We supply drive units to machine builders, who fit them into their own collaborative and humanoid arms.
They want a complete strain wave (harmonic drive) robot joint module with a hollow shaft, ready to bolt between two links.

1. Volume: 1,000 a year. Works cost: €750 or less, with any tooling paid back in the first year.
2. Output: 10 N m rated (3.4 kg at 0.3 m), 36 N m at start and stop, 70 N m momentary shock, 180 degrees a second, endless rotation. Reduction: nominally 100:1.
3. Fixed link: eight M3 screws on a 64 mm circle, over a 70 mm body. Output link: 50 mm pilot and twelve M3 places on a 44 mm circle. The link uses eight; over the other four, 90 degrees apart, it has recesses 2 mm deep. Both links bolt on from the same end.
4. The arm's rear cap slides over the body and takes eight radial M3 screws, 39 mm behind the fixed face.
5. Length: 80 mm or less with screw heads, without mated plugs. Mass: 1 kg or less.
6. A 16 mm bundle of the arm's cables passes through the middle and must not touch anything that turns at motor speed.
7. With the power off, the joint holds 30 N m at the output.
8. Motor and output angles are known at switch-on without homing; the output resolves 0.01 degrees or better.
9. Supply: 48 V, plus or minus 10 per cent, motor of the 100 W class. The drive is inside, on a CAN bus, with a two-channel safe stop. One feed serves four chained joints at rated load.
10. Indoor factory use, IP54 with the arm's cap fitted. Gear grease must stay out of the motor and brake.
11. We must be able to change the electronics without opening the gear.
12. The maker has CNC turning, milling, grinding, sheet work, printing and electronics assembly, and suppliers for castings, forgings, mouldings, extrusions, gears, springs, heat treatment and plating.

The designer's answer:

**What the output asks of the motor**

I start at the output. A size 14 strain wave set has 200 teeth on the flexspline and 202 on the circular spline. With the flexspline standing still and the circular spline turning, the ratio is 202/2 = 101, so 30 rpm at the output needs 3,030 rpm at the rotor.

I assume 60 per cent efficiency. The rated 10 N m then takes 10/101/0.6 = 0.17 N m at the rotor, and 36 N m takes 0.59 N m. A 100 W motor at 3,030 rpm gives 100/317 = 0.32 N m. At 11 A against its rated 3.3 A it should give about 1 N m. The 70 N m shock comes from the arm, so I size the gear and the bolted faces for it, not the motor.

I buy the gear as a matched unit with its cross roller bearing, seal and hollow wave generator. A separate output bearing would need its own seats and more length. The bearing's outer ring is 70 mm across and forms the front of the body. The housing continues behind it.

**A hole through everything**

The cables cannot run in the bare rotor, because it turns at 3,030 rpm. I put a tube inside it, fixed to the output flange. Its bore is 18 mm, its wall is 1.1 mm, and the rotor's 21 mm bore leaves 0.4 mm all round. A tube fixed to the housing would also protect the cables, but this one brings the output's angle to the rear as well. Both encoders can then sit beside the drive board, and none of the module's own leads crosses the moving joint.

The rotor shaft has 25 mm journals in two thin bearings, 25 x 32 x 4. If the front bearing stood just behind the gear, the middle of the cam would overhang it by about 18 mm. I put that bearing in a nose on the front plate, inside the flexspline. The nose is 34 mm across in a 34.8 mm barrel, and the overhang falls to 11.4 mm on a span of 27.7 mm. The plate is piloted in the flexspline's brim and carries the bearing, so two plays, nominally 0.01 mm each, lie between the gear's axis and the front bearing's. The plate sits 0.05 mm back so that the gear seats on the housing alone.

The shaft is 42CrMo4, turned from pre-hardened bar. Its journals and hardened seal track are ground in one holding. The cam is pressed on, and two cone-point set screws in dimples hold it against torque and thrust. At 70 N m the rotor sees 0.69 N m, or 55 N at the 12.5 mm journal radius. With 100 N of gear thrust that makes 114 N, only 13 MPa on the two screws' cores.

**Holding with the power off**

A brake at the output, with two faces at a mean radius of 19.4 mm and a friction of 0.3, would need 30/(2 x 0.3 x 0.0194) = 2,600 N of spring force. On the rotor it needs a hundredth of that. Six springs of 0.4 mm wire give about 5.9 N each, 35 N together. That makes 2 x 0.3 x 35 x 0.0194 = 0.41 N m at the rotor, or 41 N m at the output without counting gear friction.

The springs press a 1.3 mm armature on a lined disc, and the disc on a fixed plate. The disc floats on four flats of the shaft. Three spacers, faced to suit each disc, set the 0.2 mm gap. A 24 V coil releases the brake with a short pulse of 48 V, then holds it at quarter duty. The brake body is free-cutting steel because it is also the magnet. It carries the rear bearing and the drive board too.

**Cutting the body from bar**

A die for the housing might cost €25,000, which is €25 a piece in the first year, and every seat would still need machining. I turn the housing from 6061 tube instead. The flange, front plate and cover are turned from bar. Their critical seats are cut together in one chucking where they must agree. The armature, brake plate, brake disc and linings are laser-cut from sheet, so they need no tools either.

The gear's four M2.5 screws enter from the rear on the 64 mm circle. A 4.5 mm head there would leave only 0.75 mm of skin outside it, so the screws lie in open slots 6 mm wide. The motor's three leads pass the brake in a channel milled inside the wall, which leaves 3.4 mm outside it.

Both links rely on clamping. At a friction of 0.15, 70 N m needs 70/(0.022 x 0.15 x 8) = 2.7 kN from each output link screw, and 1.8 kN from each screw on the fixed side. An M3 of class 12.9 gives about 3.8 kN, so I specify that class for the links.

**Two rings and two boards**

The large magnetic ring sits on a nut that also clamps the rear rotor bearing. The small one sits on a sleeve nut on the output tube, and that nut runs in a ball bearing in the cover. Both rings face rearward. One is read by a chip under the drive board, the other by a small arc-shaped board on three posts above it. The gaps are 0.8 and 0.5 mm. A polyester shim, picked at assembly, sets the second.

The drive is a 54 mm ring. Its six transistors lose heat through a silicone pad into the cover. Two six-way sockets in parallel carry 48 V and CAN, with two 6.5 A contacts for each pole. That is 13 A against 4 x 2.5 = 10 A for four joints, or 11.1 A at 43.2 V. The stop socket has four ways, so a supply plug does not enter it. Losing either stop channel blocks the gate driver and opens one of the brake's two switches. The phase leads go to a right-angle plug on the board, the coil leads to a small plug, and a six-way flat cable joins the two boards.

**Keeping grease in, building and service**

O-rings seal the flange and the brim. One shaft seal in the front plate keeps grease from motor and brake. Another, behind the flange, closes the gap between rotor and tube.

The stator is bonded in from the front, and the front plate follows. Brake and rotor are built aside as a cartridge, so the disc goes onto its flats in plain view, and they enter from the rear. The front bearing, cam, gear and flange then go on from the front; the boards and cover close the rear. For service, the cover comes off, then the encoder board, the output hub and the drive board. The gear stays shut.

**Check against the brief**

- Cost: not shown. The complete gear unit and the lack of dies serve it, but bought parts and work must be summed against €750 before release.
- Rated and peak torque, speed: the motor has margin on paper; heating, and speed at 43 V, to be tested.
- 70 N m shock: not shown for the gear, whose order line names no torque. An ordinary size 14 set is rated at 54 N m, and 28 N m at start and stop; the order must name the high-torque grade, 70 and 36 N m. The joints hold with class 12.9 link screws, 3.8 kN against 2.7 kN. To be tested.
- Endless rotation: met by the module, which has no stop; the arm's cables twist in the bore, so the arm's controller must limit the turns. Ratio: 101, which the drive must use, against the nominal 100.
- Link and cap interfaces: met, with eight M3 on 64 mm, a 50 mm pilot, twelve places on 44 mm, and eight radial M3 at 39 mm. Four flange screw heads stand out 1.5 mm into the 2 mm recesses.
- Length: met, 71.2 mm over the screw heads against 80. Mass: met by estimate, about 0.9 kg against 1 kg.
- Cable passage: met, 18 mm at its narrowest for a 16 mm bundle, with the tube between cables and rotor.
- Holding 30 N m: met on paper down to a friction of 0.22; to be tested. A 70 N m shock may slip the brake; the buyer has still to say whether that is allowed.
- Angle at switch-on: met, both encoders are absolute. Resolution: met, 360/2^19 = 0.0007 degrees against 0.01. The output encoder does not count whole turns while off, so the arm's controller must store them.
- Supply, CAN, stop and chaining: provided for, but the controller, gate driver and other small parts are still to be laid out. The stop is to be tested; the fuse and braking resistor must be in the arm's supply.
- IP54 and grease: to be tested. The socket windows are open until the arm's cap is on. It must seal ahead of the screw slots, which start 29.5 mm behind the fixed face.
- Changing electronics: met, as the gear stays shut. The output's zero must then be set again, because its ring comes off with the hub.

I accept two tight places. The housing wall is 1.3 mm behind the screw slots. The sockets' tails must be clipped to 0.7 mm, which leaves 1 mm to the motor's encoder ring.

design.py (build123d, millimetres) builds the pieces and their assembly, and ends with product, the parts list, where each made piece names the folder of its shop programs. Its other words: bodies: what moves as one, the first standing still; joins: how the copies of a body hold; joints: a tree, each at 0 in the pose drawn; after: joints that move first; stops: copies that meet at the end of a range; couples: gears, screws, belts and cables; springs: their two ends; cables: drawn only; order: each copy with the way it comes from, and how far; show: about six seconds of the product at work; stands: false if it is held, hung or bolted down; mounted: what a wall, door or bench holds; part_of: the larger machine; yearly: how many are made in a year; spec: the ratings, loads, sizes and flows of such a product; drives: what moves each axis; tools: tool points with their payload; unit: two parts of one bought reducer or screw. Part 1 of 2:

FILE: design.py
"""Hollow-shaft robot joint module, 70 mm, strain wave gear 100:1, with brake, two absolute encoders and its drive.

Every piece is built about the joint's axis, which is its z. A name that ends in _Z is a station on that axis: 0 is the
fixed mounting face, and z rises toward the rear. Angles count from the top of the module.
Turned shapes are rows of (diameter, station, chamfer), from front to rear."""

import math

from build123d import *


# ---------------------------------------------------------------- main sizes
BODY_D, BORE_D = 70, 18
BODY_ROLL = -5
OUTPUT_TURN = -12.5
PILOT_PLAY = 0.01
GLUE_PLAY, RING_PLAY, THREAD_PLAY, PRESS = 0.04, 0.02, 0.05, 0.04  # RING_PLAY: a bearing or encoder ring that is bonded
CORE = {1.6: 1.25, 2: 1.6, 2.5: 2.05, 3: 2.5}  # tap drills
PITCH = {1.6: 0.35, 2: 0.4, 2.5: 0.45, 3: 0.5}
CLEAR = {1.6: 1.8, 2: 2.2, 2.5: 2.7, 3: 3.2}  # ISO 273, fine, but medium for M1.6
FINE_PITCH, RELIEF_W = 0.5, 1.1  # the encoder hubs' threads

# ---------------------------------------------------------------- gear unit: size 14, hat type, with cross roller bearing
FLEX_TEETH, SPLINE_TEETH = 200, 202
RATIO = SPLINE_TEETH / (SPLINE_TEETH - FLEX_TEETH)  # the flexspline stands, the circular spline turns
OUTPUT_D = 50
SPLINE_Z, INNER_RING_Z, BRIM_Z, HOUSING_Z = -7.5, -0.5, 13.6, 16
MOUNT_PCD, MOUNT_HOLES, MOUNT_HOLE_D, MOUNT_START = 64, 8, 3.5, 22.5  # size 14 interface, M3
OUTPUT_PCD, OUTPUT_HOLES = 44, 12  # size 14 interface, M3
HOLE_CHAMFER, KNURL_RIBS = 0.2, 30
OUTPUT_THREAD_DEPTH, GEAR_THREAD_DEPTH = 5, 5.5
MAIN_SEAL_D, MAIN_SEAL_Z, MAIN_SEAL_W = 58.5, 0.3, 3.7
SEAL_RIBS = 20
MAIN_LIP_GRIP, LIP_GRIP, CASE_GRIP = 1, 0.6, 0.2  # a free lip is smaller than its shaft, a rubber case larger than its seat
ROLLER_D, ROLLER_PCD, ROLLERS, ROLLER_Z, RING_GAP = 4, 53, 36, 8.8, 1.2
SPLINE_BORE, SPLINE_PILOT_D, BRIM_PILOT_D = 35.8, 37, 46
SPLINE_TEETH_Z, SPLINE_SPIGOT_D, SPLINE_END_Z = -3.6, 39, 2.5
FLEX_BORE, FLEX_WALL, FLEX_TIP_D, FLEX_Z, FLEX_BAND = 34.4, 0.35, 35.7, -3.2, 6.5
BARREL_BORE = 34.8  # the wave generator passes the brim without bending it
CAM_D, CAM_LIFT, CAM_Z, CAM_W, CAM_ARC = 24, 0.18, -2.9, 6, 45
CAM_NOSE_D, CAM_NOSE_Z, CAM_CLIP_D, CAM_CLIP_T, CAM_HUB_D = 23, -5.9, 25.6, 0.5, 31
SET_SCREWS, SET_SCREW_Z, SET_SCREW_START, SET_SCREW_L, SET_SCREW_TIP_D = 2, 6.5, 90, 4, 0.75
WAVE_D, WAVE_RING, WAVE_BALL, WAVE_BALLS = 34, 1.1, 3.2, 23
CORD, GROOVE_W, GROOVE_DEPTH, BRIM_RING_D = 1, 1.3, 0.75, 47  # O-rings

# ---------------------------------------------------------------- output flange, tube and the seal inside the gear
FLANGE_Z, FLANGE_SCREWS, FLANGE_POCKET_W, FLANGE_POCKET_DEPTH = -10.1, 4, 6.6, 1.5
FLANGE_SPIGOT, TUBE_D, TUBE_STEP_Z, TUBE_THREAD_D, TUBE_THREAD_Z, TUBE_END_Z = 1.2, 20.2, 44.8, 20, 45.6, 49.2
CAM_SEAL_D, CAM_SEAL_W = 28, 2.5
CAM_SEAL_Z = SPLINE_Z + FLANGE_SPIGOT
SEAL_RING_END_Z = CAM_SEAL_Z + CAM_SEAL_W
FLANGE_OUTSIDE = [(OUTPUT_D, FLANGE_Z, 0.4), (OUTPUT_D, SPLINE_Z, 0.1), (CAM_SEAL_D + PRESS, SPLINE_Z), (CAM_SEAL_D + PRESS, CAM_SEAL_Z, 0.2),
                  (TUBE_D - PILOT_PLAY, CAM_SEAL_Z, 0.3), (TUBE_D - PILOT_PLAY, TUBE_STEP_Z - 0.3), (TUBE_THREAD_D - THREAD_PLAY, TUBE_STEP_Z),
                  (TUBE_THREAD_D - THREAD_PLAY, TUBE_END_Z, 0.4)]
FLANGE_INSIDE = [(BORE_D, FLANGE_Z, 0.3), (BORE_D, TUBE_END_Z)]
SEAL_RING_OUTSIDE = [(SPLINE_PILOT_D - PILOT_PLAY, SPLINE_Z, 0.1), (SPLINE_PILOT_D - PILOT_PLAY, SEAL_RING_END_Z, 0.4)]
SEAL_RING_INSIDE = [(CAM_SEAL_D, SPLINE_Z, 0.2), (CAM_SEAL_D, SEAL_RING_END_Z, 0.3)]

# ---------------------------------------------------------------- motor: frameless, 50 x 8
STATOR_D, STATOR_BORE, STACK_Z, STACK, END_TURN, END_TURN_D, TEETH = 50, 35.8, 20.5, 8, 2.5, 47, 12
MAGNET_D, MAGNET_T, ROTOR_BORE, POLES = 35, 2, 28, 14
STACK_END_Z = STACK_Z + STACK

# ---------------------------------------------------------------- rotor bearings 6705, their seal, and the tube's bearing 6704
JOURNAL_D, BEARING_D, BEARING_W, BEARING_RING = 25, 32, 4, 1.2
FRONT_BEARING_Z, REAR_BEARING_Z = 9.5, 37.2
FRONT_SEAT_D, REAR_SEAT_D = BEARING_D + PILOT_PLAY, BEARING_D + RING_PLAY  # the front ring floats, the rear one is bonded
FRONT_JOURNAL_D = JOURNAL_D + 0.01  # k5, for the bearing and the cam; the rear ring slides on and is clamped
SHOULDER_Z = FRONT_BEARING_Z + BEARING_W
WAVE_SPRING_ROOM, WAVE_SPRING_T, WAVE_SPRING_SQUEEZE, WAVE_SPRING_WAVES = 0.8, 0.3, 0.3, 3
TRACK_D, ROTOR_SEAL_D, ROTOR_SEAL_Z, ROTOR_SEAL_W = 27, 32, 16, 3  # no bearing passes over the seal's track
TUBE_JOURNAL_D, TUBE_BEARING_D, TUBE_BEARING_Z = 20, 27, 54

# ---------------------------------------------------------------- brake
BRAKE_PLATE_Z, BRAKE_PLATE_T, ARMATURE_T, DISC_T, LINING_T, BRAKE_GAP = 31.4, 2, 1.3, 0.5, 0.5, 0.2
DISC_Z = BRAKE_PLATE_Z + BRAKE_PLATE_T + LINING_T
ARMATURE_Z = DISC_Z + DISC_T + LINING_T
BRAKE_Z = ARMATURE_Z + ARMATURE_T + BRAKE_GAP
BRAKE_D, BRAKE_BACK_Z, BRAKE_LIP_D = 56, 42.4, 30
ARMATURE_D, ARMATURE_BORE, DISC_D, LINING_BORE = 47, 32.4, 44, 33.5
LOBE_R, LOBE_W, LOBE_PLAY = 23.3, 6, 1  # a lobe of armature and plate carries a spacer and two springs
COLLAR_D, COLLAR_AF, FLATS_Z, COLLAR_END_Z, COLLAR_LEAD, DISC_PLAY = 30, 28, 32, 34.8, 1.2, 0.2  # a cone leads the disc onto the flats
COIL_BORE, COIL_D, COIL_DEPTH = 36, 44.6, 4.4
SPRINGS, SPRING_PCD, SPRING_POCKET_D, SPRING_POCKET_DEPTH = 6, 49.2, 3, 4.8
SPRING_D, SPRING_WIRE, SPRING_COILS, SPRING_FREE = 2.7, 0.4, 6, 6.7
SPRING_FITTED = SPRING_POCKET_DEPTH + BRAKE_GAP
BRAKE_SCREWS, BRAKE_PCD, BRAKE_START, BRAKE_SINK_D, BRAKE_SINK = 3, 48.6, 180 / SPRINGS, 4.1, 1
SPACER_D, SPACER_PLAY = 3.5, 0.25
SPACER_L = BRAKE_Z - BRAKE_PLATE_Z - BRAKE_PLATE_T  # faced to suit the lined disc, which sets the gap
SEAT_SCREWS, SEAT_PCD, SEAT_START, SEAT_THREAD, SEAT_DRILL = 3, 51.8, 90, 4.6, 5.2  # they draw the body onto the housing's shoulder
DOWEL_D, DOWEL_L, DOWEL_ANGLE, DOWEL_PLAY, DOWEL_DRILL = 2, 6, 198, 0.1, 4  # m6, pressed into the body, which it clocks
LEAD_ANGLE, LEAD_NOTCH_W, LEAD_NOTCH_R = 76, 3.2, 22.6  # the coil's leads
LUGS, LUG_W, LUG_BORE, LUG_PCD, LUG_START = 4, 4.6, 45, 48.6, 45  # they carry the drive board
LUG_THREAD, LUG_DRILL = 4.2, 5

# ---------------------------------------------------------------- housing and front plate
REAR_Z = 52.5
SLOTS, SLOT_W, SLOT_Z, SLOT_FLOOR_D, SLOT_START = 4, 6, 29.5, 59, 45
SLOT_BREAK = 0.2
RADIAL_Z, RADIAL_SINK_D = 39, 3.7
MOUNT_THREAD, MOUNT_DRILL = 6.5, 8
PLATE_D, PLATE_BACK_Z, PLATE_SPIGOT, NOSE_D, PLATE_BORE = 59, 20, 1.5, 34, 28
PLATE_SCREWS, PLATE_PCD, PLATE_POCKET_W, PLATE_POCKET_DEPTH, PLATE_THREAD, PLATE_DRILL = 8, 54.6, 4.2, 2.1, 5, 6
PLATE_FACE_Z = HOUSING_Z + 0.05  # set back, so that the gear seats on the housing alone
TROUGH_BORE, TROUGH_D, TROUGH_Z = 35, 48.8, 17.4  # room for the end turns
WEB_D, LOBE_FLOOR_Z, REAR_BORE = 48, 30.9, 56.4
CHANNEL_W, CHANNEL_R, CHANNEL_Z, CHANNEL_CORNER = 10.4, 31.6, 28.8, 3.2  # the motor's leads pass the brake inside the wall
COVER_SCREWS, COVER_PCD, COVER_START, COVER_THREAD, COVER_DRILL = 4, 61.2, 22.5, 5.5, 7
HOUSING_OUTSIDE = [(BODY_D, HOUSING_Z, 0.4), (BODY_D, REAR_Z, 0.3)]
HOUSING_INSIDE = [(PLATE_D, HOUSING_Z, 0.3), (PLATE_D, PLATE_BACK_Z), (STATOR_D, PLATE_BACK_Z, 0.3), (STATOR_D, STACK_END_Z), (WEB_D, STACK_END_Z),
                  (WEB_D, BRAKE_Z), (BRAKE_D, BRAKE_Z), (BRAKE_D, BRAKE_BACK_Z), (REAR_BORE, BRAKE_BACK_Z + 0.6), (REAR_BORE, REAR_Z, 0.4)]
PLATE_OUTSIDE = [(NOSE_D, FRONT_BEARING_Z, 0.3), (NOSE_D, HOUSING_Z - PLATE_SPIGOT, 0.4), (BRIM_PILOT_D - PILOT_PLAY, HOUSING_Z - PLATE_SPIGOT, 0.3),
                 (BRIM_PILOT_D - PILOT_PLAY, PLATE_FACE_Z), (PLATE_D - PILOT_PLAY, PLATE_FACE_Z, 0.2), (PLATE_D - PILOT_PLAY, PLATE_BACK_Z, 0.4)]
PLATE_INSIDE = [(FRONT_SEAT_D, FRONT_BEARING_Z, 0.3), (FRONT_SEAT_D, SHOULDER_Z + WAVE_SPRING_ROOM), (PLATE_BORE, SHOULDER_Z + WAVE_SPRING_ROOM),
                (PLATE_BORE, ROTOR_SEAL_Z), (ROTOR_SEAL_D, ROTOR_SEAL_Z), (ROTOR_SEAL_D, PLATE_BACK_Z, 0.4)]

# ---------------------------------------------------------------- encoders and boards
RING_T, SENSOR_H, POLE_PAIRS = 0.8, 0.9, 32
MOTOR_POLE, MOTOR_TRACKS, MOTOR_SENSOR_W, MOTOR_GAP = 2, 4, 7, 0.8  # its chip's pole width, track spacing, size and gap
OUTPUT_POLE, OUTPUT_TRACKS, OUTPUT_SENSOR_W, OUTPUT_GAP = 1.5, 3.6, 5, 0.5  # likewise
MOTOR_SENSOR_AT = (POLE_PAIRS * MOTOR_POLE / math.pi - MOTOR_TRACKS / 2, 110)  # radius, midway between the tracks, and angle
OUTPUT_SENSOR_AT = (POLE_PAIRS * OUTPUT_POLE / math.pi - OUTPUT_TRACKS / 2, 110)  # likewise
MOTOR_RING_BORE, MOTOR_RING_D, MOTOR_HUB_Z, MOTOR_RING_Z = 30, 44, 42.9, 43.9
MOTOR_HUB_HOLES, MOTOR_HUB_PCD, MOTOR_HUB_HOLE_D, MOTOR_HUB_HOLE_DEPTH = 8, 27.5, 1.2, 1  # for a pin spanner
OUTPUT_RING_BORE, OUTPUT_RING_D, OUTPUT_HUB_Z, OUTPUT_RING_Z = 20.4, 34, 49.5, 50.1
OUTPUT_HUB_HOLES, OUTPUT_HUB_HOLE_Z, OUTPUT_HUB_HOLE_D = 4, 52.6, 1.5  # for a pin spanner
SLEEVE_D, SLEEVE_Z, SLEEVE_END_Z = 22, 42.6, 57.8
SHAFT_END_Z = MOTOR_RING_Z + RING_T
BOARD_D, BOARD_BORE, BOARD_T, BOARD_NOTCH_D, BOARD_NOTCH_R = 54, 23, 1.6, 5, 25.9
BOARD_Z = SHAFT_END_Z + MOTOR_GAP + SENSOR_H
BOARD_TOP_Z = BOARD_Z + BOARD_T
ARC_BORE, ARC_D, ARC_T, ARC_FROM, ARC_TO = 21.2, 44.4, 1.2, 52, 147
ARC_Z = OUTPUT_RING_Z + RING_T + OUTPUT_GAP + SENSOR_H
POST_D, POST_H, POST_R, POST_ANGLES, POST_THREAD, POST_DRILL = 3.3, 4, 19.7, (80, 110, 140), 2, 2.8
SHIM_W, SHIM_T = 3.8, ARC_Z - BOARD_TOP_Z - POST_H  # left out, or picked from 0.1 to 0.6 with a feeler gauge, to set the output's gap
FET_R, FET_W, FET_H, FET_ANGLES = 20.4, 3.3, 1, (-31, -19, -6, 6, 19, 31)
PAD_BORE, PAD_D, PAD_HALF_ANGLE, PAD_T, PAD_SQUEEZE = 37, 45, 36, 1.5, 0.35
SOCKET_R, SOCKET_PITCH, SOCKET_H, STOP_ANGLE, BUS_ANGLES = 22.1, 2.5, 9.9, 161, (199, 251)  # the radius of their inner rows
BUS_WAYS, STOP_WAYS = 3, 2  # in each of a socket's two rows: a 48 V plug doesn't go into the stop socket
BULK_AT, BULK_D, BULK_H, FLAT_AT = (21.6, 289), 8, 10, (19.2, 61)  # radius and angle
PHASE_R, PHASE_PITCH, PHASE_T, PHASE_W, PHASE_SOCKET_H, PHASE_PLUG_H = 24.95, 3, 3.6, 10.9, 3, 2
PHASE_TOP_Z = BOARD_TOP_Z + PHASE_SOCKET_H
LEAD_R, LEAD_SWING, LEAD_RUN = 25, 19, 8

# ---------------------------------------------------------------- shaft, hubs and brake body
SHAFT_Z, SHAFT_BORE, SHAFT_RELIEF_D, SHAFT_RECESS_D = 4.3, 21, 24.2, 22.6
DIMPLE_D, DIMPLE_DEPTH, DRILL_SLOPE = 3.2, 0.2, math.tan(math.radians(90 - 118 / 2))
DIMPLE_FLOOR_R = FRONT_JOURNAL_D / 2 - DIMPLE_DEPTH  # where a dimple's cone begins
CLAMP_Z = REAR_BEARING_Z + BEARING_W
SHAFT_RELIEF_Z, SHAFT_RECESS_Z = CLAMP_Z - 0.2, SLEEVE_Z - 0.5
SHAFT_OUTSIDE = [(FRONT_JOURNAL_D, SHAFT_Z, 0.4), (FRONT_JOURNAL_D, SHOULDER_Z), (TRACK_D, SHOULDER_Z, 0.4), (TRACK_D, PLATE_BACK_Z),
                 (ROTOR_BORE - GLUE_PLAY, STACK_Z), (ROTOR_BORE - GLUE_PLAY, STACK_END_Z), (COLLAR_D, STACK_END_Z, 0.2), (COLLAR_D, COLLAR_END_Z),
                 (TRACK_D, COLLAR_END_Z + COLLAR_LEAD), (TRACK_D, REAR_BEARING_Z, 0.2), (JOURNAL_D, REAR_BEARING_Z), (JOURNAL_D, SHAFT_RELIEF_Z),
                 (SHAFT_RELIEF_D, SHAFT_RELIEF_Z), (SHAFT_RELIEF_D, SHAFT_RELIEF_Z + RELIEF_W), (JOURNAL_D, SHAFT_RELIEF_Z + RELIEF_W), (JOURNAL_D, SHAFT_END_Z, 0.4)]
SHAFT_INSIDE = [(SHAFT_BORE, SHAFT_Z, 0.3), (SHAFT_BORE, SHAFT_RECESS_Z), (SHAFT_RECESS_D, SHAFT_RECESS_Z), (SHAFT_RECESS_D, SHAFT_END_Z, 0.2)]
MOTOR_HUB_OUTSIDE = [(JOURNAL_D + 2 * BEARING_RING, CLAMP_Z, 0.1), (JOURNAL_D + 2 * BEARING_RING, MOTOR_HUB_Z), (MOTOR_RING_D, MOTOR_HUB_Z, 0.1),
                     (MOTOR_RING_D, MOTOR_RING_Z), (MOTOR_RING_BORE - RING_PLAY, MOTOR_RING_Z), (MOTOR_RING_BORE - RING_PLAY, SHAFT_END_Z, 0.3)]
MOTOR_HUB_INSIDE = [(JOURNAL_D, CLAMP_Z, 0.1), (JOURNAL_D, SHAFT_END_Z, 0.1)]
HUB_RELIEF_D, HUB_THREAD_Z = 20.4, TUBE_THREAD_Z + 0.1
OUTPUT_HUB_OUTSIDE = [(SLEEVE_D, SLEEVE_Z, 0.2), (SLEEVE_D, OUTPUT_HUB_Z), (OUTPUT_RING_D, OUTPUT_HUB_Z, 0.1), (OUTPUT_RING_D, OUTPUT_RING_Z),
                      (OUTPUT_RING_BORE - RING_PLAY, OUTPUT_RING_Z), (OUTPUT_RING_BORE - RING_PLAY, OUTPUT_RING_Z + RING_T),
                      (TUBE_JOURNAL_D - PILOT_PLAY, OUTPUT_RING_Z + RING_T + 0.4), (TUBE_JOURNAL_D - PILOT_PLAY, SLEEVE_END_Z, 0.3)]
OUTPUT_HUB_INSIDE = [(TUBE_D, SLEEVE_Z, 0.3), (TUBE_D, HUB_THREAD_Z), (TUBE_THREAD_D, HUB_THREAD_Z), (TUBE_THREAD_D, TUBE_END_Z - RELIEF_W),
                     (HUB_RELIEF_D, TUBE_END_Z - RELIEF_W), (HUB_RELIEF_D, TUBE_END_Z), (BORE_D, TUBE_END_Z), (BORE_D, SLEEVE_END_Z, 0.3)]
BRAKE_OUTSIDE = [(BRAKE_D - PILOT_PLAY, BRAKE_Z, 0.4), (BRAKE_D - PILOT_PLAY, BOARD_Z, 0.2)]
BRAKE_INSIDE = [(BRAKE_LIP_D, BRAKE_Z), (BRAKE_LIP_D, REAR_BEARING_Z), (REAR_SEAT_D, REAR_BEARING_Z), (REAR_SEAT_D, BRAKE_BACK_Z, 0.3),
                (LUG_BORE, BRAKE_BACK_Z), (LUG_BORE, BOARD_Z)]

# ---------------------------------------------------------------- rear cover; the link's cap closes its windows against water
COVER_D, COVER_T, CROWN_D, BEVEL_Z, COVER_ROOM_D = 66, 1.5, 58, 57.1, 36.4
GUARD_D, CROWN_Z = 52, 59.6  # the module lands on this face, 1.7 above its sockets
COVER_Z, RIM_Z = BOARD_TOP_Z + FET_H + PAD_T - PAD_SQUEEZE, REAR_Z + COVER_T
COVER_SEAT_D, COVER_SHOULDER_Z = TUBE_BEARING_D + RING_PLAY, TUBE_BEARING_Z + BEARING_W
COVER_LIP_BORE, COVER_LIP_Z = TUBE_BEARING_D - 2 * BEARING_RING, 58.4  # the arm's cables bend over this lip, clear of the hub
NOTCH_W, NOTCHES, COVER_POCKET_W = 11, ((20.8, BEVEL_Z), (23.7, REAR_Z - 0.2)), 5.4  # a notch's two steps: radius and floor
BAY_W, BAY_FROM, BAYS = 8, 49, ((18.7, 55.7), (22.2, 51.4))  # room over the boards: radius and ceiling
WINDOW_FROM, WINDOW_TO, WINDOWS, CORNER_R = 17, 26.9, ((9.6, BUS_ANGLES), (7.1, (STOP_ANGLE,))), 1.6  # a window's width and angles
BULK_POCKET_D, BULK_POCKET_Z = BULK_D + 0.8, BOARD_TOP_Z + BULK_H + 0.6
PLUG_POCKET_FROM, PLUG_POCKET_TO, PLUG_POCKET_W, PLUG_POCKET_Z = 22.7, 29.4, 12.2, PHASE_TOP_Z + PHASE_PLUG_H + 0.2  # it keeps the motor's plug in
COVER_OUTSIDE = [(REAR_BORE - PILOT_PLAY, COVER_Z, 0.4), (REAR_BORE - PILOT_PLAY, REAR_Z), (COVER_D, REAR_Z, 0.2), (COVER_D, RIM_Z, 0.3),
                 (CROWN_D, RIM_Z), (CROWN_D, BEVEL_Z), (GUARD_D, CROWN_Z)]
COVER_INSIDE = [(COVER_ROOM_D, COVER_Z, 0.3), (COVER_ROOM_D, TUBE_BEARING_Z), (COVER_SEAT_D, TUBE_BEARING_Z, 0.3), (COVER_SEAT_D, COVER_SHOULDER_Z),
                (COVER_LIP_BORE, COVER_SHOULDER_Z), (COVER_LIP_BORE, COVER_LIP_Z), (BORE_D, COVER_LIP_Z, 0.2), (BORE_D, CROWN_Z, 0.6)]

UP = (Align.CENTER, Align.CENTER, Align.MIN)
DOWN = (Align.CENTER, Align.CENTER, Align.MAX)
OUTWARD = (Align.MIN, Align.CENTER)


# ================================================================ helpers
def chamfered(outside, inside):
    """The (radius, station) corners of a turned shape with its chamfers: those of the outside, and those of the bore."""
    rows = [*outside, *inside[::-1]]
    points = [Vector(row[0] / 2, row[1]) for row in rows]
    corners = []
    for k, (row, p) in enumerate(zip(rows, points)):
        near = (points[k - 1], points[(k + 1) % len(rows)])
        corners.append([p + (q - p).normalized() * row[2] for q in near] if len(row) > 2 else [p])
    flat = lambda some: [(p.X, p.Y) for corner in some for p in corner]
    return flat(corners[:len(outside)]), flat(corners[len(outside):])[::-1]


def half_section(outside, inside):
    outer, inner = chamfered(outside, inside)
    with BuildSketch(Plane.XZ) as section:
        with BuildLine():
            Polyline(*outer, *inner[::-1], close=True)
        make_face()
    return section.sketch


def ring_section(bore, d, start, end, edge=0):
    rows = lambda size: [(size, z, edge) if edge else (size, z) for z in (start, end)]
    return half_section(rows(d), rows(bore))


def polar(radius, angle):
    return radius * math.cos(math.radians(angle)), radius * math.sin(math.radians(angle))


def open_pockets(z, pcd, count, width, start=0):
    """Round-ended pockets on a bolt circle that run out through the rim."""
    with BuildSketch(Plane.XY.offset(z)) as pockets:
        with PolarLocations(pcd / 2, count, start):
            Circle(width / 2)
            Rectangle(width + 4, width, align=OUTWARD)
    return pockets.sketch


def bolt_circle(z, pcd, count, d, start=0):
    with BuildSketch(Plane.XY.offset(z)) as holes:
        with PolarLocations(pcd / 2, count, start):
            Circle(d / 2)
    return holes.sketch


def radial_pocket(z, inner, outer, width, corner, angles=(0,)):
    """A rounded rectangle on each of some radii."""
    with BuildSketch(Plane.XY.offset(z)) as pockets:
        for angle in angles:
            with Locations(polar((inner + outer) / 2, angle)):
                RectangleRounded(outer - inner, width, corner, rotation=angle)
    return pockets.sketch


def arc_slot(radius, width, start, end):
    with BuildSketch() as slot:
        SlotArc(Edge.make_circle(radius, start_angle=start, end_angle=end), width)
    return slot.sketch


def lobes(z, width):
    """The brake's three lobes, each from one spring to the next."""
    with BuildSketch(Plane.XY.offset(z)) as shape:
        with PolarLocations(0, BRAKE_SCREWS):
            add(arc_slot(LOBE_R, width, 0, 360 / SPRINGS))
    return shape.sketch


def sector(bore, d, start, end):
    with BuildSketch() as shape:
        with BuildLine():
            inner, outer = (CenterArc((0, 0), size / 2, start, end - start) for size in (bore, d))
            Line(inner @ 0, outer @ 0)
            Line(inner @ 1, outer @ 1)
        make_face()
    return shape.sketch


def oval_arcs(mean_d):
    """The cam's four arcs: the radius and the centre's offset of the two lobes, and those of the two flanks."""
    major, minor, slope = mean_d / 2 + CAM_LIFT, mean_d / 2 - CAM_LIFT, math.radians(CAM_ARC)
    span = (major - minor) / (math.cos(slope) + math.sin(slope) - 1)
    lobe = major - span * math.cos(slope)
    return (lobe, span * math.cos(slope)), (lobe + span, span * math.sin(slope))


def oval(z, mean_d):
    (lobe, lobe_offset), (flank, flank_offset) = oval_arcs(mean_d)
    with BuildSketch(Plane.XY.offset(z)) as shape:
        with BuildLine():
            for turn in (0, 180):
                CenterArc(polar(lobe_offset, turn), lobe, turn - CAM_ARC, 2 * CAM_ARC)
                CenterArc(polar(flank_offset, turn - 90), flank, turn + CAM_ARC, 180 - 2 * CAM_ARC)
        make_face()
    return shape.sketch


def radial_planes(radius, z, count, start=0):
    """Planes evenly spaced round a cylinder, looking outward."""
    angles = [start + 360 * k / count for k in range(count)]
    return [Plane((*polar(radius, a), z), x_dir=(0, 0, 1), z_dir=(*polar(1, a), 0)) for a in angles]


# ================================================================ pieces that are made
def make_housing():
    with BuildPart() as housing:
        revolve(half_section(HOUSING_OUTSIDE, HOUSING_INSIDE), Axis.Z)
        # slots for the gear screws
        extrude(open_pockets(SLOT_Z, SLOT_FLOOR_D + SLOT_W, SLOTS, SLOT_W, SLOT_START), REAR_Z - SLOT_Z, mode=Mode.SUBTRACT)
        extrude(bolt_circle(HOUSING_Z, MOUNT_PCD, SLOTS, CLEAR[2.5], SLOT_START), SLOT_Z - HOUSING_Z, mode=Mode.SUBTRACT)
        # bays for the brake's lobes, and the channel for the motor's leads
        extrude(lobes(LOBE_FLOOR_Z, LOBE_W + LOBE_PLAY), BRAKE_Z - LOBE_FLOOR_Z, dir=(0, 0, 1), mode=Mode.SUBTRACT)
        extrude(radial_pocket(CHANNEL_Z, WEB_D / 2 - 2 * CHANNEL_CORNER, CHANNEL_R, CHANNEL_W, CHANNEL_CORNER), REAR_Z - CHANNEL_Z, mode=Mode.SUBTRACT)
        # tapped holes for the link, the front plate, the brake and the cover
        for z, way, pcd, count, start, size, thread, drill in (
                (HOUSING_Z, 1, MOUNT_PCD, MOUNT_HOLES, MOUNT_START, 3, MOUNT_THREAD, MOUNT_DRILL),
                (PLATE_BACK_Z, 1, PLATE_PCD, PLATE_SCREWS, 0, 2, PLATE_THREAD, PLATE_DRILL),
                (BRAKE_Z, -1, SEAT_PCD, SEAT_SCREWS, SEAT_START, 2, SEAT_THREAD, SEAT_DRILL),
                (REAR_Z, -1, COVER_PCD, COVER_SCREWS, COVER_START, 2.5, COVER_THREAD, COVER_DRILL)):
            extrude(bolt_circle(z, pcd, count, size, start), way * thread, mode=Mode.SUBTRACT)
            extrude(bolt_circle(z, pcd, count, CORE[size], start), way * drill, mode=Mode.SUBTRACT)
        extrude(bolt_circle(BRAKE_Z, SEAT_PCD, 1, DOWEL_D + DOWEL_PLAY, DOWEL_ANGLE), -DOWEL_DRILL, mode=Mode.SUBTRACT)
        # radial M3 holes for the link's cap
        with Locations(*radial_planes(BODY_D / 2 + 1, RADIAL_Z, MOUNT_HOLES, MOUNT_START)):
            CounterSinkHole(3 / 2, RADIAL_SINK_D / 2 + 1, BODY_D / 4, 90)
    return housing.part


OPEN_HOLE_ANGLES = [360 * k / OUTPUT_HOLES for k in range(OUTPUT_HOLES) if k % (OUTPUT_HOLES // FLANGE_SCREWS)]


def make_output_flange():
    with BuildPart() as flange:
        revolve(half_section(FLANGE_OUTSIDE, FLANGE_INSIDE), Axis.Z)
        extrude(open_pockets(FLANGE_Z, OUTPUT_PCD, FLANGE_SCREWS, FLANGE_POCKET_W), FLANGE_POCKET_DEPTH, mode=Mode.SUBTRACT)
        extrude(bolt_circle(FLANGE_Z, OUTPUT_PCD, OUTPUT_HOLES, CLEAR[3]), SPLINE_Z - FLANGE_Z, mode=Mode.SUBTRACT)
        with Locations(*((*polar(OUTPUT_PCD / 2, angle), FLANGE_Z) for angle in OPEN_HOLE_ANGLES)):
            Cone(CLEAR[3] / 2 + HOLE_CHAMFER, CLEAR[3] / 2, HOLE_CHAMFER, align=UP, mode=Mode.SUBTRACT)
    return flange.part


def make_seal_ring():
    # the flange's pilot and the cam seal's seat: a ring of its own, as no tool reaches down beside the tube
    with BuildPart() as ring:
        revolve(half_section(SEAL_RING_OUTSIDE, SEAL_RING_INSIDE), Axis.Z)
    return ring.part


def make_front_plate():
    with BuildPart() as plate:
        revolve(half_section(PLATE_OUTSIDE, PLATE_INSIDE), Axis.Z)
        revolve(ring_section(TROUGH_BORE, TROUGH_D, TROUGH_Z, PLATE_BACK_Z), Axis.Z, mode=Mode.SUBTRACT)
        extrude(open_pockets(HOUSING_Z, PLATE_PCD, PLATE_SCREWS, PLATE_POCKET_W), PLATE_POCKET_DEPTH, mode=Mode.SUBTRACT)
        extrude(bolt_circle(HOUSING_Z, PLATE_PCD, PLATE_SCREWS, CLEAR[2]), PLATE_BACK_Z - HOUSING_Z, mode=Mode.SUBTRACT)
    return plate.part


def make_rotor_shaft():
    with BuildPart() as shaft:
        revolve(half_section(SHAFT_OUTSIDE, SHAFT_INSIDE), Axis.Z)
        # four flats drive the brake disc
        with BuildSketch(Plane.XY.offset(FLATS_Z)):
            Circle(COLLAR_D)
            Rectangle(COLLAR_AF, COLLAR_AF, mode=Mode.SUBTRACT)
        extrude(amount=REAR_BEARING_Z - FLATS_Z, mode=Mode.SUBTRACT)
        # dimples for the cam's set screws
        with Locations(*radial_planes(DIMPLE_FLOOR_R, SET_SCREW_Z, SET_SCREWS, SET_SCREW_START)):
            Cylinder(DIMPLE_D / 2, 1, align=UP, mode=Mode.SUBTRACT)
            Cone(0, DIMPLE_D / 2, DIMPLE_D / 2 * DRILL_SLOPE, align=DOWN, mode=Mode.SUBTRACT)
    return shaft.part


def make_brake_body():
    with BuildPart() as body:
        revolve(half_section(BRAKE_OUTSIDE, BRAKE_INSIDE), Axis.Z)
        # four lugs are left of the rear rim
        with BuildSketch(Plane.XY.offset(BRAKE_BACK_Z)):
            Circle(BRAKE_D)
            with PolarLocations(0, LUGS, LUG_START):
                Rectangle(BRAKE_D, LUG_W, align=OUTWARD, mode=Mode.SUBTRACT)
        extrude(amount=BOARD_Z - BRAKE_BACK_Z, mode=Mode.SUBTRACT)
        extrude(bolt_circle(BOARD_Z, LUG_PCD, LUGS, 2, LUG_START), -LUG_THREAD, mode=Mode.SUBTRACT)
        extrude(bolt_circle(BOARD_Z, LUG_PCD, LUGS, CORE[2], LUG_START), -LUG_DRILL, mode=Mode.SUBTRACT)
        # pockets for coil and springs
        revolve(ring_section(COIL_BORE, COIL_D, BRAKE_Z, BRAKE_Z + COIL_DEPTH), Axis.Z, mode=Mode.SUBTRACT)
        extrude(bolt_circle(BRAKE_Z, SPRING_PCD, SPRINGS, SPRING_POCKET_D), SPRING_POCKET_DEPTH, mode=Mode.SUBTRACT)
        # counterbored holes for the brake screws
        with Locations((0, 0, BRAKE_BACK_Z)), PolarLocations(BRAKE_PCD / 2, BRAKE_SCREWS, BRAKE_START):
            Cylinder(CLEAR[2] / 2, BRAKE_BACK_Z - BRAKE_Z, align=DOWN, mode=Mode.SUBTRACT)
            Cylinder(BRAKE_SINK_D / 2, BRAKE_SINK, align=DOWN, mode=Mode.SUBTRACT)
        # holes for the seat screws and the dowel
        extrude(bolt_circle(BRAKE_Z, SEAT_PCD, SEAT_SCREWS, CLEAR[2], SEAT_START), BRAKE_BACK_Z - BRAKE_Z, mode=Mode.SUBTRACT)
        extrude(bolt_circle(BRAKE_Z, SEAT_PCD, 1, DOWEL_D, DOWEL_ANGLE), BRAKE_BACK_Z - BRAKE_Z, mode=Mode.SUBTRACT)
        # the way for the coil's leads
        extrude(open_pockets(BRAKE_Z, 2 * LEAD_NOTCH_R, 1, LEAD_NOTCH_W, LEAD_ANGLE), BRAKE_BACK_Z - BRAKE_Z, mode=Mode.SUBTRACT)
    return body.part


def lobed_ring():
    with BuildSketch() as ring:
        Circle(ARMATURE_D / 2)
        add(lobes(0, LOBE_W))
        Circle(ARMATURE_BORE / 2, mode=Mode.SUBTRACT)
    return ring.sketch


def make_armature():
    with BuildPart() as armature:
        extrude(lobed_ring(), ARMATURE_T, dir=(0, 0, 1))
        # it slides on the three spacers, which take the braking torque
        extrude(open_pockets(0, BRAKE_PCD, BRAKE_SCREWS, SPACER_D + SPACER_PLAY, BRAKE_START), ARMATURE_T, mode=Mode.SUBTRACT)
    return armature.part


def make_brake_plate():
    with BuildPart() as plate:
        extrude(lobed_ring(), BRAKE_PLATE_T, dir=(0, 0, 1))
        extrude(bolt_circle(0, BRAKE_PCD, BRAKE_SCREWS, 2, BRAKE_START), BRAKE_PLATE_T, mode=Mode.SUBTRACT)
    return plate.part


def make_brake_disc():
    with BuildPart() as disc:
        with BuildSketch():
            Circle(DISC_D / 2)
        extrude(amount=DISC_T)
        with BuildSketch():
            Circle(COLLAR_D / 2 + DISC_PLAY)
            Rectangle(COLLAR_AF + DISC_PLAY, COLLAR_AF + DISC_PLAY, mode=Mode.INTERSECT)
        extrude(amount=DISC_T, mode=Mode.SUBTRACT)
    return disc.part


def make_brake_lining():
    with BuildPart() as lining:
        revolve(ring_section(LINING_BORE, DISC_D, 0, LINING_T), Axis.Z)
    return lining.part


SPACER_OUTSIDE = [(SPACER_D, 0, 0.1), (SPACER_D, SPACER_L, 0.1)]
SPACER_INSIDE = [(CLEAR[2], 0), (CLEAR[2], SPACER_L)]


def make_brake_spacer():
    with BuildPart() as spacer:
        revolve(half_section(SPACER_OUTSIDE, SPACER_INSIDE), Axis.Z)
    return spacer.part


def make_brake_spring():
    # the room that the coils take as fitted
    with BuildPart() as spring:
        revolve(ring_section(SPRING_D - 2 * SPRING_WIRE, SPRING_D, 0, SPRING_FITTED), Axis.Z)
    return spring.part


def make_motor_encoder_hub():
    """A nut, M25 x 0.5: it clamps the rear bearing and carries the large ring."""
    with BuildPart() as hub:
        revolve(half_section(MOTOR_HUB_OUTSIDE, MOTOR_HUB_INSIDE), Axis.Z)
        extrude(bolt_circle(SHAFT_END_Z, MOTOR_HUB_PCD, MOTOR_HUB_HOLES, MOTOR_HUB_HOLE_D), -MOTOR_HUB_HOLE_DEPTH, mode=Mode.SUBTRACT)
    return hub.part


def make_output_encoder_hub():
    """A sleeve nut, M20 x 0.5: it is piloted on the tube and seats on its end, carries the small ring, and runs in the cover's bearing."""
    with BuildPart() as hub:
        revolve(half_section(OUTPUT_HUB_OUTSIDE, OUTPUT_HUB_INSIDE), Axis.Z)
        with Locations(*radial_planes(TUBE_JOURNAL_D / 2, OUTPUT_HUB_HOLE_Z, OUTPUT_HUB_HOLES)):
            Hole(OUTPUT_HUB_HOLE_D / 2, TUBE_JOURNAL_D - BORE_D)
    return hub.part


def make_drive_board():
    with BuildPart() as board:
        with BuildSketch():
            Circle(BOARD_D / 2)
            Circle(BOARD_BORE / 2, mode=Mode.SUBTRACT)
            add(open_pockets(0, LUG_PCD, LUGS, CLEAR[2], LUG_START), mode=Mode.SUBTRACT)
            add(open_pockets(0, 2 * BOARD_NOTCH_R, 1, BOARD_NOTCH_D, LEAD_ANGLE), mode=Mode.SUBTRACT)
        extrude(amount=BOARD_T)
    return board.part


def make_encoder_board():
    with BuildPart() as board:
        extrude(sector(ARC_BORE, ARC_D, ARC_FROM, ARC_TO), ARC_T, dir=(0, 0, 1))
        with Locations(*(polar(POST_R, angle) for angle in POST_ANGLES)):
            Hole(CLEAR[1.6] / 2)
    return board.part


def make_encoder_shim():
    with BuildPart() as shim:
        extrude(arc_slot(POST_R, SHIM_W, POST_ANGLES[0], POST_ANGLES[-1]), SHIM_T, dir=(0, 0, 1))
        with Locations(*(polar(POST_R, angle) for angle in POST_ANGLES)):
            Hole(CLEAR[1.6] / 2)
    return shim.part


def make_thermal_pad():
    with BuildPart() as pad:
        extrude(sector(PAD_BORE, PAD_D, -PAD_HALF_ANGLE, PAD_HALF_ANGLE), PAD_T, dir=(0, 0, 1))
    return pad.part


def make_rear_cover():
    with BuildPart() as cover:
        revolve(half_section(COVER_OUTSIDE, COVER_INSIDE), Axis.Z)
        # bays over the boards; the land between their ends cools the transistors
        for radius, ceiling in BAYS:
            extrude(Pos(0, 0, COVER_Z) * arc_slot(radius, BAY_W, BAY_FROM, 360 - BAY_FROM), ceiling - COVER_Z, dir=(0, 0, 1), mode=Mode.SUBTRACT)
        # pockets over the bulk capacitor and the motor's plug
        extrude(bolt_circle(COVER_Z, 2 * BULK_AT[0], 1, BULK_POCKET_D, BULK_AT[1]), BULK_POCKET_Z - COVER_Z, mode=Mode.SUBTRACT)
        extrude(radial_pocket(COVER_Z, PLUG_POCKET_FROM, PLUG_POCKET_TO, PLUG_POCKET_W, CORNER_R), PLUG_POCKET_Z - COVER_Z, mode=Mode.SUBTRACT)
        # windows for the sockets; a mated plug and its latch stand clear above the crown
        for width, angles in WINDOWS:
            extrude(radial_pocket(COVER_Z, WINDOW_FROM, WINDOW_TO, width, CORNER_R, angles), CROWN_Z - COVER_Z, mode=Mode.SUBTRACT)
        # the notches leave the housing's slots open to a key
        for radius, floor in NOTCHES:
            extrude(open_pockets(floor, 2 * radius + NOTCH_W, SLOTS, NOTCH_W, SLOT_START), CROWN_Z - floor, mode=Mode.SUBTRACT)
        # screw holes, with pockets for the heads
        extrude(open_pockets(RIM_Z, COVER_PCD, COVER_SCREWS, COVER_POCKET_W, COVER_START), CROWN_Z - RIM_Z, mode=Mode.SUBTRACT)
        extrude(bolt_circle(REAR_Z, COVER_PCD, COVER_SCREWS, CLEAR[2.5], COVER_START), COVER_T, mode=Mode.SUBTRACT)
    return cover.part


# ================================================================ the bought gear unit; its teeth are left off and the flexspline is round
RACE = ROLLER_D / math.sqrt(2) + 0.03  # half the diagonal of the raceways' square


def raceway():
    with BuildSketch(Plane.XZ) as square:
        with Locations((ROLLER_PCD / 2, ROLLER_Z)):
            RegularPolygon(RACE, 4)
    return square.sketch


def make_bearing_outer_ring():
    seat_z = MAIN_SEAL_Z + MAIN_SEAL_W
    with BuildPart() as ring:
        revolve(half_section([(BODY_D, 0, 0.4), (BODY_D, BRIM_Z, 0.4)],
                             [(MAIN_SEAL_D, 0, 0.1), (MAIN_SEAL_D, seat_z), (ROLLER_PCD + RING_GAP, seat_z), (ROLLER_PCD + RING_GAP, BRIM_Z)]), Axis.Z)
        revolve(raceway(), Axis.Z, mode=Mode.SUBTRACT)
        extrude(bolt_circle(0, MOUNT_PCD, MOUNT_HOLES, MOUNT_HOLE_D, MOUNT_START), BRIM_Z, mode=Mode.SUBTRACT)
        with PolarLocations(MOUNT_PCD / 2, MOUNT_HOLES, MOUNT_START):
            Cone((MOUNT_HOLE_D + HOLE_CHAMFER) / 2, MOUNT_HOLE_D / 2, HOLE_CHAMFER / 2, align=UP, mode=Mode.SUBTRACT)
        extrude(bolt_circle(BRIM_Z, MOUNT_PCD, SLOTS, 2.5, SLOT_START), -GEAR_THREAD_DEPTH, mode=Mode.SUBTRACT)
    return ring.part


def make_bearing_inner_ring():
    step_z, back_z = MAIN_SEAL_Z + MAIN_SEAL_W + 0.6, BRIM_Z - 0.6
    with BuildPart() as ring:
        revolve(half_section([(OUTPUT_D, INNER_RING_Z), (OUTPUT_D, step_z), (ROLLER_PCD - RING_GAP, step_z), (ROLLER_PCD - RING_GAP, back_z, 0.2)],
                             [(SPLINE_SPIGOT_D, INNER_RING_Z, 0.2), (SPLINE_SPIGOT_D, SPLINE_END_Z + 0.2), (SPLINE_PILOT_D, SPLINE_END_Z + 0.2), (SPLINE_PILOT_D, back_z, 0.8)]), Axis.Z)
        revolve(raceway(), Axis.Z, mode=Mode.SUBTRACT)
        extrude(bolt_circle(INNER_RING_Z, OUTPUT_PCD, OUTPUT_HOLES, 3), OUTPUT_THREAD_DEPTH, mode=Mode.SUBTRACT)
    return ring.part


def make_roller_set():
    """Rollers that alternate at right angles."""  # their spacers are one ring
    with BuildPart() as rollers:
        revolve(ring_section(ROLLER_PCD - RING_GAP / 2, ROLLER_PCD + RING_GAP / 2, ROLLER_Z - 1, ROLLER_Z + 1), Axis.Z)
        for k, lean in enumerate((45, -45)):
            with Locations((0, 0, ROLLER_Z)), PolarLocations(ROLLER_PCD / 2, ROLLERS // 2, k * 360 / ROLLERS):
                Cylinder(ROLLER_D / 2, ROLLER_D - 0.1, rotation=(0, lean, 0))
    return rollers.part


def make_output_seal():
    face_z, back_z = MAIN_SEAL_Z, MAIN_SEAL_Z + MAIN_SEAL_W
    band_bore, band_d, band_depth = OUTPUT_D + 2.5, MAIN_SEAL_D - 1.5, 0.3
    with BuildPart() as seal:
        revolve(half_section([(MAIN_SEAL_D, face_z, 0.2), (MAIN_SEAL_D, back_z, 0.2)],
                             [(OUTPUT_D, face_z), (OUTPUT_D, face_z + 0.5), (OUTPUT_D + 1, face_z + 1.2), (OUTPUT_D - MAIN_LIP_GRIP, back_z - 1), (OUTPUT_D + 1.5, back_z - 0.3),
                              (OUTPUT_D + 3, face_z + 1.4), (MAIN_SEAL_D - 2, face_z + 1.4), (MAIN_SEAL_D - 2, back_z)]), Axis.Z)
        with BuildSketch(Plane.XY.offset(face_z)):
            Circle(band_d / 2)
            Circle(band_bore / 2, mode=Mode.SUBTRACT)
            with PolarLocations(0, SEAL_RIBS):
                Rectangle(MAIN_SEAL_D, 0.5, align=OUTWARD, mode=Mode.SUBTRACT)
        extrude(amount=band_depth, mode=Mode.SUBTRACT)
    return seal.part


def make_circular_spline():
    groove_d, spigot_d = SPLINE_PILOT_D + 2 * GROOVE_W, SPLINE_SPIGOT_D - PILOT_PLAY
    with BuildPart() as spline:
        revolve(half_section([(OUTPUT_D, SPLINE_Z, 0.2), (OUTPUT_D, INNER_RING_Z), (spigot_d, INNER_RING_Z), (spigot_d, SPLINE_END_Z, 0.2)],
                             [(groove_d, SPLINE_Z), (groove_d, SPLINE_Z + GROOVE_DEPTH), (SPLINE_PILOT_D, SPLINE_Z + GROOVE_DEPTH), (SPLINE_PILOT_D, SPLINE_TEETH_Z),
                              (SPLINE_BORE, SPLINE_TEETH_Z), (SPLINE_BORE, SPLINE_END_Z)]), Axis.Z)
        extrude(bolt_circle(SPLINE_Z, OUTPUT_PCD, OUTPUT_HOLES, CLEAR[3]), INNER_RING_Z - SPLINE_Z, mode=Mode.SUBTRACT)
    return spline.part


def make_flexspline():
    wall_d, band_z = BARREL_BORE + 2 * FLEX_WALL, FLEX_Z + FLEX_BAND
    with BuildPart() as flexspline:
        revolve(half_section([(FLEX_TIP_D, FLEX_Z, 0.2), (FLEX_TIP_D, band_z), (wall_d, band_z + 1), (wall_d, BRIM_Z, 0.6), (BODY_D - 0.2, BRIM_Z, 0.2), (BODY_D - 0.2, HOUSING_Z, 0.2)],
                             [(FLEX_BORE, FLEX_Z), (FLEX_BORE, band_z), (BARREL_BORE, band_z + 1), (BARREL_BORE, BRIM_Z + FLEX_WALL, 0.8), (BRIM_PILOT_D, BRIM_Z + FLEX_WALL),
                              (BRIM_PILOT_D, HOUSING_Z, 0.2)]), Axis.Z)
        revolve(ring_section(BRIM_RING_D, BRIM_RING_D + 2 * GROOVE_W, HOUSING_Z - GROOVE_DEPTH, HOUSING_Z), Axis.Z, mode=Mode.SUBTRACT)
        extrude(bolt_circle(BRIM_Z, MOUNT_PCD, MOUNT_HOLES, MOUNT_HOLE_D, MOUNT_START), HOUSING_Z - BRIM_Z, mode=Mode.SUBTRACT)
        extrude(bolt_circle(BRIM_Z, MOUNT_PCD, SLOTS, CLEAR[2.5], SLOT_START), HOUSING_Z - BRIM_Z, mode=Mode.SUBTRACT)
    return flexspline.part

def make_wave_cam():
    """The gear's own hollow cam, hardened and ground: a nose for the seal, the oval between a retaining ring and a shoulder, and a hub for the shaft."""
    clip_z, end_z, floor_z = CAM_Z - CAM_CLIP_T, CAM_Z + CAM_W, SHAFT_Z - 0.2
    shoulder_d, step_d, step_z = CAM_D + 2 * WAVE_RING, JOURNAL_D + 2 * BEARING_RING, FRONT_BEARING_Z - 0.5
    with BuildPart() as cam:
        # the retaining ring is one body with it
        revolve(half_section([(CAM_NOSE_D - 1, CAM_NOSE_Z), (CAM_NOSE_D, CAM_NOSE_Z + 0.8), (CAM_NOSE_D, clip_z), (CAM_CLIP_D, clip_z), (CAM_CLIP_D, end_z),
                              (shoulder_d, end_z), (CAM_HUB_D, end_z + 1), (CAM_HUB_D, step_z, 0.3), (step_d, step_z), (step_d, FRONT_BEARING_Z)],
                             [(SHAFT_BORE, CAM_NOSE_Z, 0.2), (SHAFT_BORE, floor_z), (JOURNAL_D, floor_z), (JOURNAL_D, FRONT_BEARING_Z, 0.3)]), Axis.Z)
        with BuildSketch(Plane.XY.offset(CAM_Z)):
            Circle(CAM_HUB_D / 2)
            add(oval(0, CAM_D), mode=Mode.SUBTRACT)
        extrude(amount=CAM_W, mode=Mode.SUBTRACT)
        with Locations(*radial_planes(CAM_HUB_D / 2, SET_SCREW_Z, SET_SCREWS, SET_SCREW_START)):
            Hole(3 / 2, SET_SCREW_L)
    return cam.part


def make_wave_bearing():
    """The flexible ball bearing, which comes fitted on its cam."""
    middle = (CAM_D + WAVE_D) / 4
    angles = [360 * k / WAVE_BALLS for k in range(WAVE_BALLS)]
    with BuildPart() as bearing:
        for bore, d in ((WAVE_D - 2 * WAVE_RING, WAVE_D), (CAM_D, CAM_D + 2 * WAVE_RING)):
            with BuildSketch(Plane.XY.offset(CAM_Z)):
                add(oval(0, d))
                add(oval(0, bore), mode=Mode.SUBTRACT)
            extrude(amount=CAM_W)
        with Locations(*((*polar(middle + CAM_LIFT * math.cos(math.radians(2 * a)), a), CAM_Z + CAM_W / 2) for a in angles)):
            Sphere(WAVE_BALL / 2)
    return bearing.part


# ================================================================ other bought parts
def make_stator_core():
    yoke_bore, shoe_d, tooth_w, slot_mouth = STATOR_D - 3.4, STATOR_BORE + 1.4, 3.4, 1.6
    with BuildPart() as core:
        revolve(ring_section(yoke_bore, STATOR_D - GLUE_PLAY, STACK_Z, STACK_END_Z, 0.3), Axis.Z)
        with BuildSketch(Plane.XY.offset(STACK_Z)):
            Circle(shoe_d / 2)
            with PolarLocations(0, TEETH, 180 / TEETH):
                Rectangle(STATOR_D, slot_mouth, align=OUTWARD, mode=Mode.SUBTRACT)
            with PolarLocations(0, TEETH):
                Rectangle(yoke_bore / 2 + 0.5, tooth_w, align=OUTWARD)
            Circle(STATOR_BORE / 2, mode=Mode.SUBTRACT)
        extrude(amount=STACK)
    return core.part


def make_stator_winding():
    core = make_stator_core()
    with BuildPart() as winding:
        revolve(ring_section(STATOR_BORE + 1.6, END_TURN_D, STACK_Z - END_TURN, STACK_END_Z + END_TURN, 0.4), Axis.Z)
        add(core, mode=Mode.SUBTRACT)
    return winding.part


def make_magnet_rotor():
    with BuildPart() as rotor:
        revolve(ring_section(ROTOR_BORE, MAGNET_D, STACK_Z, STACK_END_Z, 0.3), Axis.Z)
        with BuildSketch(Plane.XY.offset(STACK_Z)):
            with PolarLocations(MAGNET_D / 2 - MAGNET_T, POLES):
                Rectangle(2 * MAGNET_T, 0.8, align=OUTWARD)
        extrude(amount=STACK, mode=Mode.SUBTRACT)
    return rotor.part


def make_ball_bearing_inner(bore):
    with BuildPart() as ring:
        revolve(ring_section(bore, bore + 2 * BEARING_RING, 0, BEARING_W, 0.2), Axis.Z)
    return ring.part


def make_ball_bearing_outer(bore, d):
    """The outer ring."""  # balls and shields are one body with it
    with BuildPart() as ring:
        revolve(ring_section(d - 2 * BEARING_RING, d, 0, BEARING_W, 0.2), Axis.Z)
        revolve(ring_section(bore + 2 * BEARING_RING + 0.06, d - 1, 0.4, BEARING_W - 0.4), Axis.Z)
    return ring.part


def make_wave_spring():
    """At its free height; it is clear of the bearing's inner ring."""
    rise, span, steps = WAVE_SPRING_ROOM + WAVE_SPRING_SQUEEZE - WAVE_SPRING_T, 360 / WAVE_SPRING_WAVES, 16
    with BuildPart() as spring:
        for wave in range(WAVE_SPRING_WAVES):
            angles = [span * (wave + k / steps) for k in range(steps + 1)]
            rims = [Edge.make_spline([Vector(*polar(d / 2, a), rise * math.sin(math.pi * a / span) ** 2) for a in angles],
                                     [Vector(*polar(1, a + 90)) for a in (angles[0], angles[-1])]) for d in (JOURNAL_D + 3, BEARING_D - 0.4)]
            add(Solid.extrude(Face.make_surface_from_curves(*rims), (0, 0, WAVE_SPRING_T)))
    return spring.part


def make_shaft_seal(bore, seat, width):
    """Its open side, at z = 0, faces the grease."""
    d = seat + CASE_GRIP
    with BuildPart() as seal:
        revolve(half_section([(d, 0, 0.2), (d, width, 0.3)],
                             [(d - 1.2, 0), (d - 1.2, width - 0.8), (bore + 2, width - 0.8), (bore + 1.2, 0.3), (bore - LIP_GRIP, 0.8), (bore, 1.2), (bore + 1, width)]), Axis.Z)
    return seal.part


def make_o_ring(bore):
    with BuildPart() as ring:
        Torus((bore + CORD) / 2, CORD / 2)
    return ring.part


def make_brake_coil():
    with BuildPart() as coil:
        revolve(ring_section(COIL_BORE + 0.2, COIL_D - 0.2, BRAKE_Z + 0.3, BRAKE_Z + COIL_DEPTH, 0.3), Axis.Z)
    return coil.part


def make_encoder_ring(bore, d):
    with BuildPart() as ring:
        revolve(ring_section(bore, d, 0, RING_T, 0.15), Axis.Z)
    return ring.part


def make_chip(width, height):
    with BuildPart() as chip:
        Box(width, width, height, align=UP)
    return chip.part


def make_board_post():
    with BuildPart() as post:
        Cylinder(POST_D / 2, POST_H, align=UP)
        with Locations((0, 0, POST_H)):
            Cylinder(1.6 / 2, POST_THREAD, align=DOWN, mode=Mode.SUBTRACT)
            Cylinder(CORE[1.6] / 2, POST_DRILL, align=DOWN, mode=Mode.SUBTRACT)
    return post.part


def make_bulk_capacitor():
    with BuildPart() as capacitor:
        Cylinder(BULK_D / 2, BULK_H, align=UP)
        fillet(capacitor.edges().sort_by(Axis.Z)[-1], 0.5)
        Box(BULK_D + 0.3, BULK_D + 0.3, 1.2, align=UP)
    return capacitor.part


def make_locking_socket(ways):
    """Molex Nano-Fit, two rows along y; the first row is at x = 0, with the latch toward -x."""
    with BuildPart() as socket:
        with Locations((SOCKET_PITCH / 2, 0, 0)):
            Box(SOCKET_PITCH + 3.5, (ways - 1) * SOCKET_PITCH + 3.4, SOCKET_H, align=UP)
        with Locations((-1.75, 0, 0)):
            Box(2.85, 5.2, SOCKET_H, align=(Align.MAX, Align.CENTER, Align.MIN))
        with Locations((-3.1, 0, SOCKET_H)):
            Box(1.7, 4, 7, align=DOWN, mode=Mode.SUBTRACT)
        with Locations((SOCKET_PITCH / 2, 0, SOCKET_H)), GridLocations(SOCKET_PITCH, SOCKET_PITCH, 2, ways):
            Box(2.1, 2.1, 7, align=DOWN, mode=Mode.SUBTRACT)
        with Locations((SOCKET_PITCH / 2, 0, 0)), GridLocations(SOCKET_PITCH, SOCKET_PITCH, 2, ways):
            Box(0.6, 0.4, 7, align=UP)
    return socket.part


def make_brake_socket():
    """JST SH, two ways, with its mouth toward -y."""
    with BuildPart() as socket:
        with Locations((0, -0.45, 0)):
            Box(4, 4.25, 2.9, align=UP)
        with Locations((0, -1.6, 0.5)):
            Box(3, 3, 1.9, align=UP, mode=Mode.SUBTRACT)
    return socket.part


def make_brake_plug():
    with BuildPart() as plug:
        with Locations((0, -1.85, 0.52)):
            Box(3 + PRESS, 3.5, 1.86, align=UP)
        with Locations((0, -3.1, 0.2)):
            Box(4, 1, 2.5, align=UP)
    return plug.part


def make_flat_cable_socket():
    """Six ways of 0.5 mm with a locking flap, its mouth toward -y."""
    with BuildPart() as socket:
        Box(5, 3.2, 1, align=UP)
        with Locations((0, -1.6, 0.5)):
            Box(3.6, 2, 0.35, mode=Mode.SUBTRACT)
    return socket.part


def phase_nose(grow):
    """The phase plug's nose; one cut corner keys it."""
    with BuildSketch() as nose:
        Rectangle(2.2 + grow, 3 * PHASE_PITCH + grow)
        chamfer(nose.vertices().group_by(Axis.Y)[-1].sort_by(Axis.X)[-1], 0.8)
    return nose.sketch


def make_phase_plug():
    """A right-angle plug: it is pressed down by its head, and its leads leave toward +x."""
    with BuildPart() as plug:
        extrude(phase_nose(PRESS), 0.2 - PHASE_SOCKET_H)
        chamfer(plug.edges().group_by(Axis.Z)[0], 0.3)
        with BuildSketch():
            RectangleRounded(PHASE_T, PHASE_W, 0.8)
        extrude(amount=PHASE_PLUG_H)
    return plug.part


def make_phase_socket():
    with BuildPart() as socket:
        with BuildSketch():
            RectangleRounded(PHASE_T, PHASE_W, 0.8)
        extrude(amount=-PHASE_SOCKET_H)
        extrude(phase_nose(0), 0.1 - PHASE_SOCKET_H, mode=Mode.SUBTRACT)
        chamfer(socket.faces().sort_by(Axis.Z)[-1].inner_wires()[0].edges(), 0.3)
    return socket.part


CAP_HEADS = {2: (3.8, 1.5), 2.5: (4.5, 2), 3: (5.5, 2.5)}  # ISO 4762: head and key
PAN_HEADS = {1.6: (3.2, 1.3), 2: (4, 1.6)}  # ISO 7045: head and height
BUTTON_HEAD = (4.7, 1.4, 1.5)  # ISO 7380 M2.5: head, height and key


def shank(d, length):
    with BuildPart() as rod:
        Cylinder(d / 2, length, align=DOWN)
        chamfer(rod.edges().sort_by(Axis.Z)[0], 0.12 * d)
    return rod.part


def key_socket(z, key):
    with BuildSketch(Plane.XY.offset(z)) as hexagon:
        RegularPolygon(key / 2, 6, major_radius=False)
    return hexagon.sketch


def make_cap_screw(d, length, ribs=0):
    head, key = CAP_HEADS[d]
    with BuildPart() as screw:
        Cylinder(head / 2, d, align=UP)
        fillet(screw.edges().sort_by(Axis.Z)[-1], 0.15 * d)
        if ribs:  # a straight knurl
            with BuildSketch(Plane.XY.offset(0.2 * d)):
                with PolarLocations(head / 2, ribs, 180 / ribs):
                    RegularPolygon(0.1, 4)
            extrude(amount=0.6 * d, mode=Mode.SUBTRACT)
        extrude(key_socket(d, key), -0.55 * d, mode=Mode.SUBTRACT)
        add(shank(d, length))
    return screw.part
